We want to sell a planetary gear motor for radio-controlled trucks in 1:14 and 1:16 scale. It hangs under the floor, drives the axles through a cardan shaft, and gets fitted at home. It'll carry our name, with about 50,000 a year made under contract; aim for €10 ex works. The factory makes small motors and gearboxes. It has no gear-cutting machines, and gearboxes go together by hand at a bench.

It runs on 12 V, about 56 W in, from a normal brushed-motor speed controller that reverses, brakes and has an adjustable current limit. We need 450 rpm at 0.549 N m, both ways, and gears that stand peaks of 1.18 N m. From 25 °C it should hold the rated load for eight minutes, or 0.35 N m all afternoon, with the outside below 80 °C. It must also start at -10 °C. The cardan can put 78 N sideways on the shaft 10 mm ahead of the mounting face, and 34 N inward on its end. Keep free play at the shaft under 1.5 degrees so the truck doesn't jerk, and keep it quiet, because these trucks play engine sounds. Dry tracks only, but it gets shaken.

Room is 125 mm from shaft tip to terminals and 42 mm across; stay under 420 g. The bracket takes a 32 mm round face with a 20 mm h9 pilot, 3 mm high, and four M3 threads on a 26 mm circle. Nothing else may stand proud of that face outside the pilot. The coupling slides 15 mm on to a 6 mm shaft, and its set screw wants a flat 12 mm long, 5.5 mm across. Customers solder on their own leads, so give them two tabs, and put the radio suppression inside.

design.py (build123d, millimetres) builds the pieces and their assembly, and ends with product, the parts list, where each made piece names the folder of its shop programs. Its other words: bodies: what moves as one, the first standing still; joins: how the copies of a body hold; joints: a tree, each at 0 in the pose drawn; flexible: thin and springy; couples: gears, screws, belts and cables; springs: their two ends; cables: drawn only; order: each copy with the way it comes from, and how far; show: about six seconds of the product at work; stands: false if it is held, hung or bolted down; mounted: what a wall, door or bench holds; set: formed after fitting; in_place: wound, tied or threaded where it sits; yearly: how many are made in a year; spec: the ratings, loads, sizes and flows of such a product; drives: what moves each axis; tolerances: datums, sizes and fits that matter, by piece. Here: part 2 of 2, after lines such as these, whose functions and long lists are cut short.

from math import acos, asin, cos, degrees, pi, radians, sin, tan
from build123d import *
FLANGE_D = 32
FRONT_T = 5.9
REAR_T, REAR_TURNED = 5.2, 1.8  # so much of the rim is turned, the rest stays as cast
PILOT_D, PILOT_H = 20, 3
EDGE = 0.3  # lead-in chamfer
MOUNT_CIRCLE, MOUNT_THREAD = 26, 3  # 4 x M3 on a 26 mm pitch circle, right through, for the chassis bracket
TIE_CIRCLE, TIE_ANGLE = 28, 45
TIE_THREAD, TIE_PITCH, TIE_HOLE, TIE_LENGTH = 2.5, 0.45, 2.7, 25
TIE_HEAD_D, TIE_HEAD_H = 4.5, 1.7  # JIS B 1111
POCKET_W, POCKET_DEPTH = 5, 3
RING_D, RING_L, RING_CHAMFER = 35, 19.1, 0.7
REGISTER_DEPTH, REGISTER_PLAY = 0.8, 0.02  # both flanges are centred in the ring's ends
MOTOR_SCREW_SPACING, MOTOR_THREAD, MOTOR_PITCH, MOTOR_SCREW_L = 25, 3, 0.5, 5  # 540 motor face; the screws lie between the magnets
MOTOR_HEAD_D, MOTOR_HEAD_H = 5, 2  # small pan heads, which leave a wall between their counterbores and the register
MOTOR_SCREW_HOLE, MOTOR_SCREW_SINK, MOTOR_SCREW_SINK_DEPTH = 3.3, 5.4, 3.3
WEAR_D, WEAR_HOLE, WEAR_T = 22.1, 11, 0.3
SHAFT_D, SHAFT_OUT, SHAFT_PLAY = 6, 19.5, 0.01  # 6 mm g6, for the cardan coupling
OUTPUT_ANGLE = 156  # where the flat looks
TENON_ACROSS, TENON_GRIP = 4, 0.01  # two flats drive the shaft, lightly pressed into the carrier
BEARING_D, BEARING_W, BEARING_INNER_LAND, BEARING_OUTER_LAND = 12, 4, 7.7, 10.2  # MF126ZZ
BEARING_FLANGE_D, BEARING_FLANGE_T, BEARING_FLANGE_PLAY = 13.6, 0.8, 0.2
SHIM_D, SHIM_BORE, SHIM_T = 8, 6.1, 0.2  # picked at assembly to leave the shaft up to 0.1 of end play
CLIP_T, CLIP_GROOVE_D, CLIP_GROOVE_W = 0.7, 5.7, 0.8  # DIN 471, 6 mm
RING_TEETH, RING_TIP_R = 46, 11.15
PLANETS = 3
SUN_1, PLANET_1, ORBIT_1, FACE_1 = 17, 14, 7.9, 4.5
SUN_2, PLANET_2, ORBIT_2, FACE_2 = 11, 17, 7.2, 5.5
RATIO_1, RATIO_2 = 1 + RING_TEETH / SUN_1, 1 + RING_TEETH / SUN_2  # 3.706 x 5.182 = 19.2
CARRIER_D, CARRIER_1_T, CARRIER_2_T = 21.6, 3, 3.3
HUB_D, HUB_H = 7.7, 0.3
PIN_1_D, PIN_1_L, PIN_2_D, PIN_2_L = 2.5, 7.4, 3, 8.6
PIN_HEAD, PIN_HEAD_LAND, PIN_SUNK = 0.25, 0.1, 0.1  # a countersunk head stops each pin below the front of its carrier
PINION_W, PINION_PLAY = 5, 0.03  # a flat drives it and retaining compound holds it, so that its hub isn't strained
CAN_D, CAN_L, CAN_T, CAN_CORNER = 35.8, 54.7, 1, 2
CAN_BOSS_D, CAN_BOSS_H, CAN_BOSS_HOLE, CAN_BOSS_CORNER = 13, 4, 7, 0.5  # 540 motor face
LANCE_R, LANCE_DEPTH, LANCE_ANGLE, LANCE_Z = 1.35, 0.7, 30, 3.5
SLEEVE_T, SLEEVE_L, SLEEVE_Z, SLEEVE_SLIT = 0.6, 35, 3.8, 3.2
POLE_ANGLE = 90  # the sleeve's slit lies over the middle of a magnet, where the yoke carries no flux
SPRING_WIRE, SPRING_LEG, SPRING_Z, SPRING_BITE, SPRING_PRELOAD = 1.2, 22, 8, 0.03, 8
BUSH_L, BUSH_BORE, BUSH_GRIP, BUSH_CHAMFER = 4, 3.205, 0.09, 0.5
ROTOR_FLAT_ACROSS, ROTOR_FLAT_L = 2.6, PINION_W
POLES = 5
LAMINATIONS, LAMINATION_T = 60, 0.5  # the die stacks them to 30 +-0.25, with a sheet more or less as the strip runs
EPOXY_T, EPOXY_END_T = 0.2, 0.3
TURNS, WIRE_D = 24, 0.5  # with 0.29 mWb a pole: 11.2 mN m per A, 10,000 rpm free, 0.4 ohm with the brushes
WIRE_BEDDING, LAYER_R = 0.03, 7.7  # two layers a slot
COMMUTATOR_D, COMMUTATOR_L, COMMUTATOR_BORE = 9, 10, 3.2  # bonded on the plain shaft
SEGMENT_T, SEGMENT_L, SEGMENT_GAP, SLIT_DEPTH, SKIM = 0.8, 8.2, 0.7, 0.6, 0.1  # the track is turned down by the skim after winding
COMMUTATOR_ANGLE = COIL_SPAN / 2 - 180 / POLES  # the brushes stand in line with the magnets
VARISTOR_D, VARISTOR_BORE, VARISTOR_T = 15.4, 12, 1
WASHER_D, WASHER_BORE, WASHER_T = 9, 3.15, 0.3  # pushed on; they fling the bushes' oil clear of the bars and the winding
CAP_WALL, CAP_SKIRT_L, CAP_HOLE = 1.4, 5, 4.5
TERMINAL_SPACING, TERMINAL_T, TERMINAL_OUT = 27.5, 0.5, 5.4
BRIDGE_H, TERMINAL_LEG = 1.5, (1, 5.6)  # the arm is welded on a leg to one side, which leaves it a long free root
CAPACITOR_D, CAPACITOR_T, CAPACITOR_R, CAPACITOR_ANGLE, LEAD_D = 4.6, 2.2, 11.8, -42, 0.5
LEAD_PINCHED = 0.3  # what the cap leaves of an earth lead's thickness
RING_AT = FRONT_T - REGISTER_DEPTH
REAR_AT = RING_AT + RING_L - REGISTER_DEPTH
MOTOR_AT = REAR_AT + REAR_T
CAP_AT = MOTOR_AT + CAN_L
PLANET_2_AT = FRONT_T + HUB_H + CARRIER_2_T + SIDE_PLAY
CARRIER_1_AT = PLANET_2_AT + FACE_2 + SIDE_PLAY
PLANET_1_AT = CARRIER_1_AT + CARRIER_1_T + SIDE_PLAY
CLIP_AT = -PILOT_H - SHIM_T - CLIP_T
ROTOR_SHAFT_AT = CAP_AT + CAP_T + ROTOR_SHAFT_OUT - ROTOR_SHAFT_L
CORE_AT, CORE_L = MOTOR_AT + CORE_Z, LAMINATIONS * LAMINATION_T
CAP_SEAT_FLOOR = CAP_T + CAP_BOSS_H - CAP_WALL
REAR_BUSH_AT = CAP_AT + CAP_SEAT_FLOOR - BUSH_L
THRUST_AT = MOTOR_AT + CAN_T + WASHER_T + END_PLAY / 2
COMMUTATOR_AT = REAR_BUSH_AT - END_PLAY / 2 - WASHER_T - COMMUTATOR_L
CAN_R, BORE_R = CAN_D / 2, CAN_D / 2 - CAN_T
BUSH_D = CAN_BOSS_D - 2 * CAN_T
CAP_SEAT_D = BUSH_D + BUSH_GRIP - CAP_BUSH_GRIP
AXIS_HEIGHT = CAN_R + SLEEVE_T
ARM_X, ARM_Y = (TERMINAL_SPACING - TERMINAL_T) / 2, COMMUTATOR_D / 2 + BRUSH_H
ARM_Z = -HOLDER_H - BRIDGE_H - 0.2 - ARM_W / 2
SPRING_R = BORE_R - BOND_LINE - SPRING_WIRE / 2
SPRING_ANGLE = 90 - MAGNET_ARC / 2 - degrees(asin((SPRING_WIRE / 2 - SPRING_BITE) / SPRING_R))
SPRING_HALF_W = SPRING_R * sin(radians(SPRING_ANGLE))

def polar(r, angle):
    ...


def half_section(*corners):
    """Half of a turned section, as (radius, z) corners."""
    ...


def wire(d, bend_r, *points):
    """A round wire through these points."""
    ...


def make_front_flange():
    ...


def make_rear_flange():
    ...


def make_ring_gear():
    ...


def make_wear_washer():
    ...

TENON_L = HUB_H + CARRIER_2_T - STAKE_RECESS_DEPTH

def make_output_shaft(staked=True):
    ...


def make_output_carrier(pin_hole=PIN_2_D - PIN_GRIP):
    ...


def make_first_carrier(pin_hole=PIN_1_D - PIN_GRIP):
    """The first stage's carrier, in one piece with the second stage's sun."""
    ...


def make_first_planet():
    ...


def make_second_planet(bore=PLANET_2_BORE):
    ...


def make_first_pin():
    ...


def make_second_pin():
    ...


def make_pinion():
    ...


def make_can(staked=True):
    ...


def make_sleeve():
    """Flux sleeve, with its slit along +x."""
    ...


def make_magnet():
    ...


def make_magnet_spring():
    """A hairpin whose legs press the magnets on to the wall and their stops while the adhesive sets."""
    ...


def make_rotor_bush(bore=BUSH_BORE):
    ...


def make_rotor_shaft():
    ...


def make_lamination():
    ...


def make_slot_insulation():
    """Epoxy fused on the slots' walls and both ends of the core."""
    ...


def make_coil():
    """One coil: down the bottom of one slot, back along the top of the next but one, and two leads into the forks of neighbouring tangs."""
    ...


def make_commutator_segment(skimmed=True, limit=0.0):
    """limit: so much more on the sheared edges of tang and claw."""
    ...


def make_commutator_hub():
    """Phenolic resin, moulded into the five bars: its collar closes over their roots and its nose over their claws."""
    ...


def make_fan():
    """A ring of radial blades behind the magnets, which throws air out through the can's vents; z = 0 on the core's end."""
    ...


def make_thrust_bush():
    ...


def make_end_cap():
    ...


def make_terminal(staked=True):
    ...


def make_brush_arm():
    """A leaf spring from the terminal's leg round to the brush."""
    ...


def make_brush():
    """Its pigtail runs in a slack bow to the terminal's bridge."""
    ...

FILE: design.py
def make_capacitor():
    """One lead lies on the terminal, the other goes over the cap's skirt to the can."""
    middle, earth = polar(CAPACITOR_R, CAPACITOR_ANGLE), polar(BORE_R - LEAD_D / 2 + WIRE_BEDDING, CAPACITOR_ANGLE)
    beside = (TERMINAL_SPACING + TERMINAL_T + LEAD_D) / 2
    with BuildPart() as part:
        with Locations(middle):
            Cylinder(CAPACITOR_D / 2, CAPACITOR_T)
        fillet(part.edges().filter_by(GeomType.CIRCLE), 0.9)
        add(wire(LEAD_D, 0.6, (*middle, 0), (beside, -TERMINAL_LEG[1] - 1.2, 0), (beside, -TERMINAL_LEG[0], 0)))
        add(wire(LEAD_D, 0.3, (*polar(CAPACITOR_R + 1, CAPACITOR_ANGLE), 0), (*earth, 0), (*earth, CAP_SKIRT_L - 0.5)))
        with Locations((0, 0, LEAD_D / 2)), PolarLocations(BORE_R - LEAD_PINCHED, 1, CAPACITOR_ANGLE):
            Box(LEAD_D, 2 * LEAD_D, CAP_SKIRT_L, align=(Align.MAX, Align.CENTER, Align.MIN), mode=Mode.SUBTRACT)
    return part.part


def plain_ring(outside, bore, thickness):
    with BuildPart() as part:
        with BuildSketch():
            Circle(outside / 2)
            Circle(bore / 2, mode=Mode.SUBTRACT)
        extrude(amount=thickness)
    return part.part


def make_shim():
    return plain_ring(SHIM_D, SHIM_BORE, SHIM_T)


def make_thrust_washer():
    return plain_ring(WASHER_D, WASHER_BORE, WASHER_T)


def make_varistor():
    return plain_ring(VARISTOR_D, VARISTOR_BORE, VARISTOR_T)


def make_bearing_inner():
    return plain_ring(BEARING_INNER_LAND, SHAFT_D, BEARING_W)


def make_bearing_outer():
    """Outer ring with its shields; its flange is at z = 0."""
    r, land, lip = BEARING_D / 2, BEARING_OUTER_LAND / 2, BEARING_INNER_LAND / 2 + 0.05
    with BuildPart() as part:
        revolve(half_section((lip, 0.25), (land, 0.25), (land, 0), (BEARING_FLANGE_D / 2, 0), (BEARING_FLANGE_D / 2, BEARING_FLANGE_T), (r, BEARING_FLANGE_T),
                             (r, BEARING_W, 0.25), (land, BEARING_W), (land, BEARING_W - 0.25), (lip, BEARING_W - 0.25)), Axis.Z)
    return part.part


def make_circlip():
    """DIN 471, with its eyes along +x."""
    with BuildPart() as part:
        with BuildSketch():
            with Locations((-0.3, 0)):
                Circle(CLIP_GROOVE_D / 2 + 1)
            with Locations((3.7, 0)):
                RectangleRounded(3.4, 5, 1)
            Circle(CLIP_GROOVE_D / 2, mode=Mode.SUBTRACT)
            with Locations((4, 0)):
                Rectangle(4, 0.6, mode=Mode.SUBTRACT)
            with Locations((4.2, 1.4), (4.2, -1.4)):
                Circle(0.6, mode=Mode.SUBTRACT)
        extrude(amount=CLIP_T)
    return part.part


def pan_screw(d, length, head_d, head_h):
    """A pan head screw, with its cross recess."""
    r, head = d / 2, head_d / 2
    with BuildPart() as part:
        revolve(half_section((0, -length), (r - EDGE, -length), (r, EDGE - length), (r, 0), (head, 0), (head, head_h, 0.9), (0, head_h)), Axis.Z)
        cross = half_section((-r, head_h), (-0.4, 0.3), (0.4, 0.3), (r, head_h)).face()
        extrude([cross, cross.rotate(Axis.Z, 90)], amount=0.28, both=True, mode=Mode.SUBTRACT)
    return part.part


def make_tie_screw():
    """JIS B 1111."""
    return pan_screw(TIE_THREAD, TIE_LENGTH, TIE_HEAD_D, TIE_HEAD_H)


def make_motor_screw():
    return pan_screw(MOTOR_THREAD, MOTOR_SCREW_L, MOTOR_HEAD_D, MOTOR_HEAD_H)


# ================================================================ assembly
def at(x, turn=0, r=0, around=0):
    """A place x along the axis, r off it at the angle around, and turned about its own axis."""
    return Pos(0, 0, AXIS_HEIGHT) * Plane.YZ.location * Pos(*polar(r, around), x) * Rot(0, 0, turn)


def spaced(count, start=0):
    return [start + k * 360 / count for k in range(count)]


# Where each gear stands when the output is at its angle; an even planet puts its sun half a tooth on.
CARRIER_1_ANGLE = OUTPUT_ANGLE * RATIO_2 % 360
ROTOR_ANGLE = (CARRIER_1_ANGLE * RATIO_1 + 180 / SUN_1) % 360
ORBITS_1, ORBITS_2 = spaced(PLANETS, CARRIER_1_ANGLE), spaced(PLANETS, OUTPUT_ANGLE)
HEAD_FORWARD = Rot(180, 0, 0)

if __name__ == "__main__":
    first_planet, second_planet = make_first_planet(), make_second_planet()
    first_pin, second_pin = make_first_pin(), make_second_pin()
    bearing_outer, bearing_inner = make_bearing_outer(), make_bearing_inner()
    tie_screw, motor_screw = make_tie_screw(), make_motor_screw()
    magnet, bush, washer = make_magnet(), make_rotor_bush(), make_thrust_washer()
    lamination, coil, segment = make_lamination(), make_coil(), make_commutator_segment()
    terminal, arm, brush, capacitor = make_terminal(), make_brush_arm(), make_brush(), make_capacitor()
    bearing_places = (at(-PILOT_H), at(FRONT_T) * HEAD_FORWARD)
    assembly = Compound(children=[
        at(0) * make_front_flange(),  # Front flange-1
        at(RING_AT) * make_ring_gear(),  # Ring gear-1
        at(REAR_AT) * make_rear_flange(),  # Rear flange-1
        at(REAR_AT - WEAR_T) * make_wear_washer(),  # Wear washer-1
        *[at(POCKET_DEPTH, a, TIE_CIRCLE / 2, a) * HEAD_FORWARD * tie_screw for a in spaced(4, TIE_ANGLE)],  # Tie screw, thread lock
        *[at(REAR_AT + MOTOR_SCREW_SINK_DEPTH, 0, MOTOR_SCREW_SPACING / 2, a) * HEAD_FORWARD * motor_screw for a in spaced(2)],  # Motor screw, thread lock
        *[place * bearing_outer for place in bearing_places],  # Bearing outer ring
        *[place * bearing_inner for place in bearing_places],  # Bearing inner ring
        at(0, OUTPUT_ANGLE) * make_output_shaft(),  # Output shaft-1
        at(-PILOT_H - SHIM_T) * make_shim(),  # Shim-1
        at(CLIP_AT) * make_circlip(),  # Circlip-1
        at(FRONT_T, OUTPUT_ANGLE) * make_output_carrier(),  # Output carrier-1
        *[at(FRONT_T + HUB_H + PIN_SUNK, 0, ORBIT_2, a) * second_pin for a in ORBITS_2],  # Second planet pin
        *[at(PLANET_2_AT, a * (1 - RING_TEETH / PLANET_2), ORBIT_2, a) * second_planet for a in ORBITS_2],  # Second planet gear
        at(CARRIER_1_AT, CARRIER_1_ANGLE) * make_first_carrier(),  # First carrier with sun gear-1
        *[at(CARRIER_1_AT + PIN_SUNK, 0, ORBIT_1, a) * first_pin for a in ORBITS_1],  # First planet pin
        *[at(PLANET_1_AT, a * (1 - RING_TEETH / PLANET_1), ORBIT_1, a) * first_planet for a in ORBITS_1],  # First planet gear
        at(ROTOR_SHAFT_AT + ROTOR_FLAT_L - PINION_W, ROTOR_ANGLE) * make_pinion(),  # Pinion-1
        at(MOTOR_AT) * make_can(),  # Motor can-1
        at(MOTOR_AT + SLEEVE_Z, POLE_ANGLE) * make_sleeve(),  # Flux sleeve-1
        *[at(MOTOR_AT + LANCE_Z, a) * magnet for a in spaced(2, POLE_ANGLE)],  # Stator magnet
        at(MOTOR_AT + SPRING_Z, POLE_ANGLE + 90, SPRING_R * cos(radians(SPRING_ANGLE)), POLE_ANGLE + 90) * make_magnet_spring(),  # Magnet spring-1
        *[at(x) * bush for x in (MOTOR_AT + CAN_T - CAN_BOSS_H, REAR_BUSH_AT)],  # Rotor bush
        at(ROTOR_SHAFT_AT, ROTOR_ANGLE) * make_rotor_shaft(),  # Rotor shaft-1
        *[at(CORE_AT + k * LAMINATION_T, ROTOR_ANGLE) * lamination for k in range(LAMINATIONS)],  # Rotor lamination
        at(CORE_AT, ROTOR_ANGLE) * make_slot_insulation(),  # Slot insulation-1
        *[at(CORE_AT, a) * coil for a in spaced(POLES, ROTOR_ANGLE)],  # Rotor coil
        at(COMMUTATOR_AT, ROTOR_ANGLE + COMMUTATOR_ANGLE) * make_commutator_hub(),  # Commutator hub-1
        *[at(COMMUTATOR_AT, a) * segment for a in spaced(POLES, ROTOR_ANGLE + COMMUTATOR_ANGLE)],  # Commutator segment
        at(COMMUTATOR_AT + SEGMENT_T) * make_varistor(),  # Varistor-1
        at(CORE_AT + CORE_L + EPOXY_END_T, ROTOR_ANGLE) * make_fan(),  # Fan-1
        at(THRUST_AT) * make_thrust_bush(),  # Thrust bush-1
        *[at(x) * washer for x in (THRUST_AT - WASHER_T, COMMUTATOR_AT + COMMUTATOR_L)],  # Thrust washer
        at(CAP_AT) * make_end_cap(),  # End cap-1
        *[at(CAP_AT, a, ARM_X, a) * terminal for a in spaced(2)],  # Terminal
        *[at(CAP_AT + ARM_Z, a) * arm for a in spaced(2)],  # Brush arm
        *[at(CAP_AT + ARM_Z, a) * brush for a in spaced(2)],  # Brush
        *[at(CAP_AT - CAP_SKIRT_L - LEAD_D / 2, a) * capacitor for a in spaced(2)],  # Capacitor
    ])


# ================================================================ product
def copies(name, count):
    return [f"{name}-{k + 1}" for k in range(count)]


def point(x, r=0, around=0):
    return [round(v, 4) for v in at(x, 0, r, around).position]


def hinge(name, on, x, r=0, around=0):
    return {"name": name, "type": "hinge", "on": on, "moves": name, "at": point(x, r, around), "axis": [1, 0, 0]}


def from_rear(travel, *names):
    return {"put": list(names), "from": [1, 0, 0], "travel": travel}


def from_front(travel, *names):
    return {"put": list(names), "from": [-1, 0, 0], "travel": travel}


def toleranced(datums, *features):
    return {"general": "ISO 2768-mK", "datums": datums, "features": list(features)}


def spring_tip(side):
    return point(MOTOR_AT + SPRING_Z + SPRING_HALF_W + SPRING_LEG, SPRING_R, POLE_ANGLE + 90 + side * SPRING_ANGLE)


CARRIER = "First carrier with sun gear-1"
CORE, COILS, SEGMENTS = copies("Rotor lamination", LAMINATIONS), copies("Rotor coil", POLES), copies("Commutator segment", POLES)
BEARING = "flanged ball bearing MF126ZZ 6x12x4"
EACH_PLANET = range(1, PLANETS + 1)

product = {
    "name": "Planetary gear motor 32 mm, 12 V, 450 rpm",
    "yearly": 50000,
    "pieces": {
        "Front flange": {"folder": "front_flange", "material": "zinc", "finish": "zinc"},
        "Ring gear": {"folder": "ring_gear", "material": "sintered steel", "finish": "blackened steel"},
        "Rear flange": {"folder": "rear_flange", "material": "zinc", "finish": "zinc"},
        "Wear washer": {"folder": "wear_washer", "material": "spring steel", "finish": "steel"},
        "Output shaft": {"folder": "output_shaft", "material": "steel C45", "finish": "steel", "set": True},
        "Output carrier": {"folder": "output_carrier", "material": "sintered steel", "finish": "steel"},
        "Second planet gear": {"folder": "second_planet", "material": "sintered steel", "finish": "steel"},
        "First carrier with sun gear": {"folder": "first_carrier", "material": "sintered steel", "finish": "steel"},
        "First planet gear": {"folder": "first_planet", "material": "acetal (POM)", "finish": "white plastic"},
        "First planet pin": {"folder": "first_pin", "material": "bearing steel 100Cr6", "finish": "steel"},
        "Second planet pin": {"folder": "second_pin", "material": "bearing steel 100Cr6", "finish": "steel"},
        "Pinion": {"folder": "pinion", "material": "sintered steel", "finish": "steel"},
        "Motor can": {"folder": "can", "material": "steel DC01", "finish": "zinc steel", "set": True},
        "Flux sleeve": {"folder": "sleeve", "material": "steel DC01", "finish": "#a9adb4 paint", "flexible": True},
        "Magnet spring": {"folder": "magnet_spring", "material": "spring steel", "finish": "steel", "flexible": True},
        "Rotor bush": {"folder": "rotor_bush", "material": "sintered bronze", "finish": "bronze"},
        "Rotor shaft": {"folder": "rotor_shaft", "material": "stainless steel 420", "finish": "stainless steel"},
        "Rotor lamination": {"folder": "lamination", "material": "electrical steel M400-50A", "finish": "steel"},
        "Commutator hub": {"folder": "commutator_hub", "material": "bakelite", "finish": "black plastic"},
        "Commutator segment": {"folder": "commutator_segment", "material": "copper", "finish": "copper"},
        "Fan": {"folder": "fan", "material": "PA6-GF30", "finish": "#e6dfb8 plastic"},
        "Thrust bush": {"folder": "thrust_bush", "material": "brass C360", "finish": "brass"},
        "End cap": {"folder": "end_cap", "material": "PBT-GF30 V0", "finish": "#e4dfd0 plastic"},
        "Terminal": {"folder": "terminal", "material": "brass C260", "finish": "brass", "set": True},
        "Brush arm": {"folder": "brush_arm", "material": "phosphor bronze", "finish": "bronze", "flexible": True},
        "Tie screw, thread lock": {"bought": f"cross recessed pan head screw JIS B 1111 M{TIE_THREAD}x{TIE_LENGTH}", "material": "bolt steel 23MnB4", "finish": "zinc steel",
                      "threads": [{"male": True, "d": TIE_THREAD, "pitch": TIE_PITCH, "from": [0, 0, 0], "to": [0, 0, -TIE_LENGTH]}]},
        "Motor screw, thread lock": {"bought": f"cross recessed small pan head screw M{MOTOR_THREAD}x{MOTOR_SCREW_L}, head {MOTOR_HEAD_D} x {MOTOR_HEAD_H}", "material": "bolt steel 23MnB4", "finish": "zinc steel",
                      "threads": [{"male": True, "d": MOTOR_THREAD, "pitch": MOTOR_PITCH, "from": [0, 0, 0], "to": [0, 0, -MOTOR_SCREW_L]}]},
        "Bearing outer ring": {"bought": BEARING, "material": "bearing steel 100Cr6", "finish": "steel", "grams": 1.4},
        "Bearing inner ring": {"bought": BEARING, "material": "bearing steel 100Cr6", "finish": "steel", "grams": 0.5},
        "Shim": {"bought": "shim ring 6x8x0.2", "material": "spring steel", "finish": "steel"},
        "Circlip": {"bought": "circlip DIN 471 6x0.7", "material": "spring steel", "finish": "blackened steel", "flexible": True},
        "Stator magnet": {"bought": "ferrite arc magnet Y30, 33.7 x 23.8 x 35, 140 degrees", "material": "ferrite", "finish": "#38383a paint", "grams": 30},
        "Slot insulation": {"bought": "epoxy resin for slot insulation, fused on", "material": "epoxy resin", "finish": "#3f7d45 plastic", "grams": 1.2},
        "Rotor coil": {"bought": f"enamelled copper wire {WIRE_D} mm, class 180, {TURNS} turns, 12 V winding", "material": "copper", "finish": "copper", "grams": 4.6},
        "Varistor": {"bought": f"ring varistor 18 V, five electrodes, {VARISTOR_D} x {VARISTOR_BORE} x {VARISTOR_T}", "material": "ceramic", "finish": "#55524e paint", "grams": 0.3},
        "Thrust washer": {"bought": f"fibre washer {WASHER_BORE}x{WASHER_D}x{WASHER_T}", "material": "phenolic laminate", "finish": "#b5482a plastic", "grams": 0.03},
        "Brush": {"bought": "copper-graphite brush 4 x 5 x 5 with pigtail, 12 V 5 A, 10 A for short times", "material": "copper-graphite", "finish": "#5a4034 paint", "grams": 0.5},
        "Capacitor": {"bought": "ceramic disc capacitor 47 nF 50 V", "material": "ceramic", "finish": "#d08a3c plastic", "grams": 0.15},
    },
    "bodies": {
        "housing": ["Front flange-1"],
        "output": ["Output shaft-1", "Output carrier-1", "Shim-1", "Circlip-1", *copies("Bearing inner ring", 2), *copies("Second planet pin", PLANETS)],
        **{f"second planet {k}": [f"Second planet gear-{k}"] for k in EACH_PLANET},
        "first carrier": [CARRIER, *copies("First planet pin", PLANETS)],
        **{f"first planet {k}": [f"First planet gear-{k}"] for k in EACH_PLANET},
        "rotor": ["Rotor shaft-1", "Pinion-1", "Slot insulation-1", "Commutator hub-1", "Varistor-1", "Fan-1", "Thrust bush-1",
                  *CORE, *COILS, *SEGMENTS, *copies("Thrust washer", 2)],
    },
    "joins": [
        *[[ring, "Front flange-1", "press"] for ring in copies("Bearing outer ring", 2)],
        ["Output shaft-1", "Output carrier-1", "stake"],
        *[[pin, "Output carrier-1", "press"] for pin in copies("Second planet pin", PLANETS)],
        *[[pin, CARRIER, "press"] for pin in copies("First planet pin", PLANETS)],
        *[[copy, "Rotor shaft-1", "press"] for copy in ("Thrust bush-1", *copies("Thrust washer", 2), *CORE)],
        ["Pinion-1", "Rotor shaft-1", "glue"],  # anaerobic retaining compound
        ["Commutator hub-1", "Rotor shaft-1", "glue"],  # heat-cured epoxy
        ["Fan-1", "Slot insulation-1", "glue"],  # the same epoxy
        ["Slot insulation-1", CORE[0], "glue"],  # powder fused on the whole stack
        *[["Commutator hub-1", bar, "overmould"] for bar in SEGMENTS],
        *[[COILS[k], SEGMENTS[(k + step) % POLES], "weld"] for k in range(POLES) for step in (0, 1)],  # fused between electrodes
        *[["Varistor-1", bar, "solder"] for bar in SEGMENTS],
        ["Rotor bush-1", "Motor can-1", "press"],
        ["Rotor bush-2", "End cap-1", "press"],
        ["Flux sleeve-1", "Motor can-1", "clamp"],
        *[[magnet, "Motor can-1", "glue"] for magnet in copies("Stator magnet", 2)],  # acrylic adhesive
        ["Motor can-1", "End cap-1", "stake"],
        *[join for k in (1, 2) for join in (
            [f"Brush arm-{k}", f"Terminal-{k}", "weld"],  # two laser spots through the leaf
            [f"Brush-{k}", f"Brush arm-{k}", "press"],
            [f"Brush-{k}", f"Terminal-{k}", "solder"],  # its pigtail
            [f"Capacitor-{k}", f"Terminal-{k}", "solder"],
            [f"Terminal-{k}", "End cap-1", "stake"])],
    ],
    "joints": [
        hinge("output", "housing", 0),
        *[hinge(f"second planet {k}", "output", PLANET_2_AT + FACE_2 / 2, ORBIT_2, a) for k, a in zip(EACH_PLANET, ORBITS_2)],
        hinge("first carrier", "housing", CARRIER_1_AT),
        *[hinge(f"first planet {k}", "first carrier", PLANET_1_AT + FACE_1 / 2, ORBIT_1, a) for k, a in zip(EACH_PLANET, ORBITS_1)],
        hinge("rotor", "housing", CORE_AT + CORE_L / 2),
    ],
    "couples": [
        *[{"follows": f"second planet {k}", "drive": "output", "ratio": -RING_TEETH / PLANET_2,
           "between": [f"Second planet gear-{k}", "Ring gear-1"]} for k in EACH_PLANET],
        {"follows": "first carrier", "drive": "second planet 1", "ratio": -RATIO_2 * PLANET_2 / RING_TEETH, "between": [CARRIER, "Second planet gear-1"]},
        *[{"follows": f"first planet {k}", "drive": "first carrier", "ratio": -RING_TEETH / PLANET_1,
           "between": [f"First planet gear-{k}", "Ring gear-1"]} for k in EACH_PLANET],
        {"follows": "rotor", "drive": "first planet 1", "ratio": -RATIO_1 * PLANET_1 / RING_TEETH, "between": ["Pinion-1", "First planet gear-1"]},
    ],
    "drives": [{"joint": "output", "by": ["Stator magnet-1", "Rotor lamination-30"], "rated": 0.549, "peak": 1.18, "speed": 2700, "brake": False}],
    # Supply: 12 V from the truck's fused battery and speed controller, 4.7 A rated, soldered to the two terminals; no leads are fitted.
    # The peak is what the gears allow. A stall draws 30 A, so the controller is set to 7.5 A: 6.7 A x 11.2 mN m/A x 19.2 x 0.8 = 1.15 N m.
    # Duty: the rated point leaves up to 30 W in the unit. Fan, skin and a metal bracket shed about 0.5 W/K, so it holds for 10 minutes from 25 C
    # (S2, 75 C on the can); 0.4 N m can be drawn without a break.
    # Motor: terminal, pigtail, brush, segment, lap winding, segment, brush, pigtail, terminal. The controller reverses, brakes and stops it.
    # Suppression: a capacitor from each terminal to the can, and the varistor across the segments. It has no brake, encoder or sensor.
    "cables": [],
    "springs": [{"copy": "Magnet spring-1", "from": ["housing", spring_tip(-1)], "to": ["housing", spring_tip(1)]}],
    "order": [
        {"group": "commutator", "steps": [{"put": SEGMENTS}, from_front(15, "Commutator hub-1")]},
        {"group": "core", "steps": [{"put": CORE[:1]}, *[from_rear(1, sheet) for sheet in CORE[1:]]]},  # stacked and locked in the stamping die
        {"group": "armature", "steps": [
            {"put": ["@core"]},
            from_rear(50, "Rotor shaft-1"),  # in one stroke, to a stop measured from the core's rear face
            {"put": ["Slot insulation-1"], "in_place": "poured"},  # sprayed and fused
            from_rear(30, "@commutator"),
            *[{"put": [coil], "in_place": "wound"} for coil in COILS],
            from_rear(25, "Varistor-1"),
            from_rear(30, "Fan-1"),  # then the bars are skimmed, and the rotor is balanced with putty on the end turns, which is not drawn
            from_rear(12, "Thrust washer-2"),
            from_front(20, "Thrust bush-1"),
            from_front(15, "Thrust washer-1")]},
        *[{"group": f"brush set {k}", "steps": [
            {"put": [f"Terminal-{k}"]},
            {"put": [f"Brush arm-{k}"], "from": [0, -side, 0], "travel": 10},
            {"put": [f"Brush-{k}"], "from": [0, 0, -side], "travel": 3},
            {"put": [f"Capacitor-{k}"], "from": [0, side, 0], "travel": 10}]} for k, side in ((1, 1), (2, -1))],
        {"group": "cap", "steps": [{"put": ["End cap-1"]}, from_front(12, "Rotor bush-2"), from_front(18, "@brush set 1"), from_front(18, "@brush set 2")]},
        {"group": "rotor set", "steps": [{"put": ["@cap"]}, from_front(18, "@armature")]},  # a fork through the inlets holds the brushes apart
        {"group": "motor", "steps": [
            {"put": ["Motor can-1"]},
            from_rear(62, "Rotor bush-1"),
            from_rear(55, *copies("Stator magnet", 2)),
            from_rear(50, "Magnet spring-1"),
            from_rear(70, "@rotor set"),
            from_front(55, "Flux sleeve-1"),
            from_front(10, "Pinion-1"),
            from_front(15, "Rear flange-1"),
            from_front(15, *copies("Motor screw, thread lock", 2))]},
        {"group": "output set", "steps": [{"put": ["Output carrier-1"]}, from_front(10, *copies("Second planet pin", PLANETS)), from_front(10, "Output shaft-1")]},
        {"group": "carrier set", "steps": [{"put": [CARRIER]}, from_front(10, *copies("First planet pin", PLANETS))]},
        {"put": ["Front flange-1"]},
        from_front(8, "Bearing outer ring-1", "Bearing inner ring-1"),
        from_rear(8, "Bearing outer ring-2", "Bearing inner ring-2"),
        from_rear(30, "@output set"),
        from_front(20, "Shim-1"),
        from_front(20, "Circlip-1"),
        from_rear(15, "Ring gear-1"),  # teeth and pins are greased from here on; the grease is not drawn
        from_rear(18, *copies("Second planet gear", PLANETS)),
        from_rear(18, "@carrier set"),
        from_rear(10, *copies("First planet gear", PLANETS)),
        from_rear(5, "Wear washer-1"),  # it drops into the ring's teeth, on to the planets
        from_rear(12, "@motor"),
        from_front(50, *copies("Tie screw, thread lock", 4)),
    ],
    "show": [{"move": {"output": 540}, "seconds": 4}, {"move": {"output": 360}, "seconds": 2}],
    # Off centre in the output stage: ring 0.02, register 0.035, bearings 0.015, pins 0.03; its teeth and bores allow 0.137.
    "tolerances": {
        "Front flange": toleranced([[MOUNT_CIRCLE / 2 + 2, 0, FRONT_T], [FLANGE_D / 2, 0, FRONT_T / 2]],
                                   {"at": [FLANGE_D / 2, 0, FRONT_T / 2], "size": "h7"},
                                   {"at": [PILOT_D / 2, 0, -PILOT_H / 2], "size": "h9", "position": 0.06},
                                   {"at": [0, 0, (FRONT_T - PILOT_H) / 2], "size": "JS7", "position": 0.03, "ra": 0.8}),
        "Ring gear": toleranced([[MOUNT_CIRCLE / 2 + 2, 0, REGISTER_DEPTH], [*polar(RING_TIP_R, 180 / RING_TEETH), RING_L / 2]],
                                *[{"at": [(FLANGE_D + REGISTER_PLAY) / 2, 0, z], "size": "H7", "position": 0.04} for z in (EDGE, RING_L - EDGE)]),
        "Rear flange": toleranced([[0, MOUNT_CIRCLE / 2 + 2, 0], [0, FLANGE_D / 2, REAR_TURNED / 2]],
                                  {"at": [0, FLANGE_D / 2, REAR_TURNED / 2], "size": "h7"},
                                  {"at": [0, 0, REAR_T / 2], "size": "H8", "position": 0.03}),
        "Motor can": toleranced([[0, MOTOR_SCREW_SPACING / 2, 0], [0, CAN_BOSS_D / 2, -CAN_BOSS_H / 2]],
                                {"at": [0, CAN_BOSS_D / 2, -CAN_BOSS_H / 2], "size": "h11"}),
        "End cap": toleranced([[*polar(CAN_R - CAN_T / 2, 45), 0], [*polar(BORE_R, 45), -EDGE]],
                              {"at": [CAP_SEAT_D / 2, 0, CAP_SEAT_FLOOR - BUSH_L / 2], "size": [-0.05, 0.05]}),  # over the crush ribs, by pin gauge
        "Rotor bush": toleranced([[BUSH_D / 4, 0, 0], [(BUSH_D + BUSH_GRIP) / 2, 0, BUSH_L / 2]],
                                 {"at": [(BUSH_D + BUSH_GRIP) / 2, 0, BUSH_L / 2], "size": [-0.015, 0.015]}),  # as it leaves the sizing die
        "Output shaft": toleranced([[0, SHAFT_D / 2 - EDGE, FRONT_T], [0, (SHAFT_D - SHAFT_PLAY) / 2, 0]],
                                   {"at": [0, (SHAFT_D - SHAFT_PLAY) / 2, 0], "size": [-0.002, 0.006], "ra": 0.4},
                                   *[{"at": [0, side * TENON_ACROSS / 2, FRONT_T + TENON_L / 2], "place": 0.02} for side in (-1, 1)]),
        "Output carrier": toleranced([[0, HUB_D / 2 - EDGE, 0], [(SHAFT_D - SHAFT_PLAY - TENON_GRIP) / 2, 0, TENON_L / 2]],
                                     *[{"at": [*polar(ORBIT_2, a), TENON_L], "size": "JS6", "position": 0.06} for a in spaced(PLANETS)]),
        "First carrier with sun gear": toleranced([[0, CARRIER_D / 2 - 1, CARRIER_1_T], [CARRIER_D / 2, 0, CARRIER_1_T / 2]],
                                                  *[{"at": [*polar(ORBIT_1, a), CARRIER_1_T / 2], "size": "JS6", "position": 0.06} for a in spaced(PLANETS)]),
        **{name: toleranced([[0, 0, 0], [d / 2, 0, CARRIER_1_T]], {"at": [d / 2, 0, CARRIER_1_T], "size": "js5", "ra": 0.2})
           for name, d in (("First planet pin", PIN_1_D), ("Second planet pin", PIN_2_D))},
    },
    "stands": False,
    "mounted": ["Front flange-1"],
    "spec": {"size": [110.5, 37, 37], "grams": 362, "volts": 12, "watts": 56, "rpm": 8700, "mates": [["Front flange-1", "PCD 26"]],
             "use": "vehicle", "celsius": [-10, 80], "g2_per_hz": 0.02,  # under a model truck, with its own warmth; estimated
             "loads": [{"joint": "output", "newton_metres": 1.18},
                       {"on": "Output shaft-1", "newtons": 78, "way": [0, 0, -1], "at": point(-10)},
                       {"on": "Output shaft-1", "newtons": 34, "way": [1, 0, 0], "at": point(-SHAFT_OUT)}]},
}
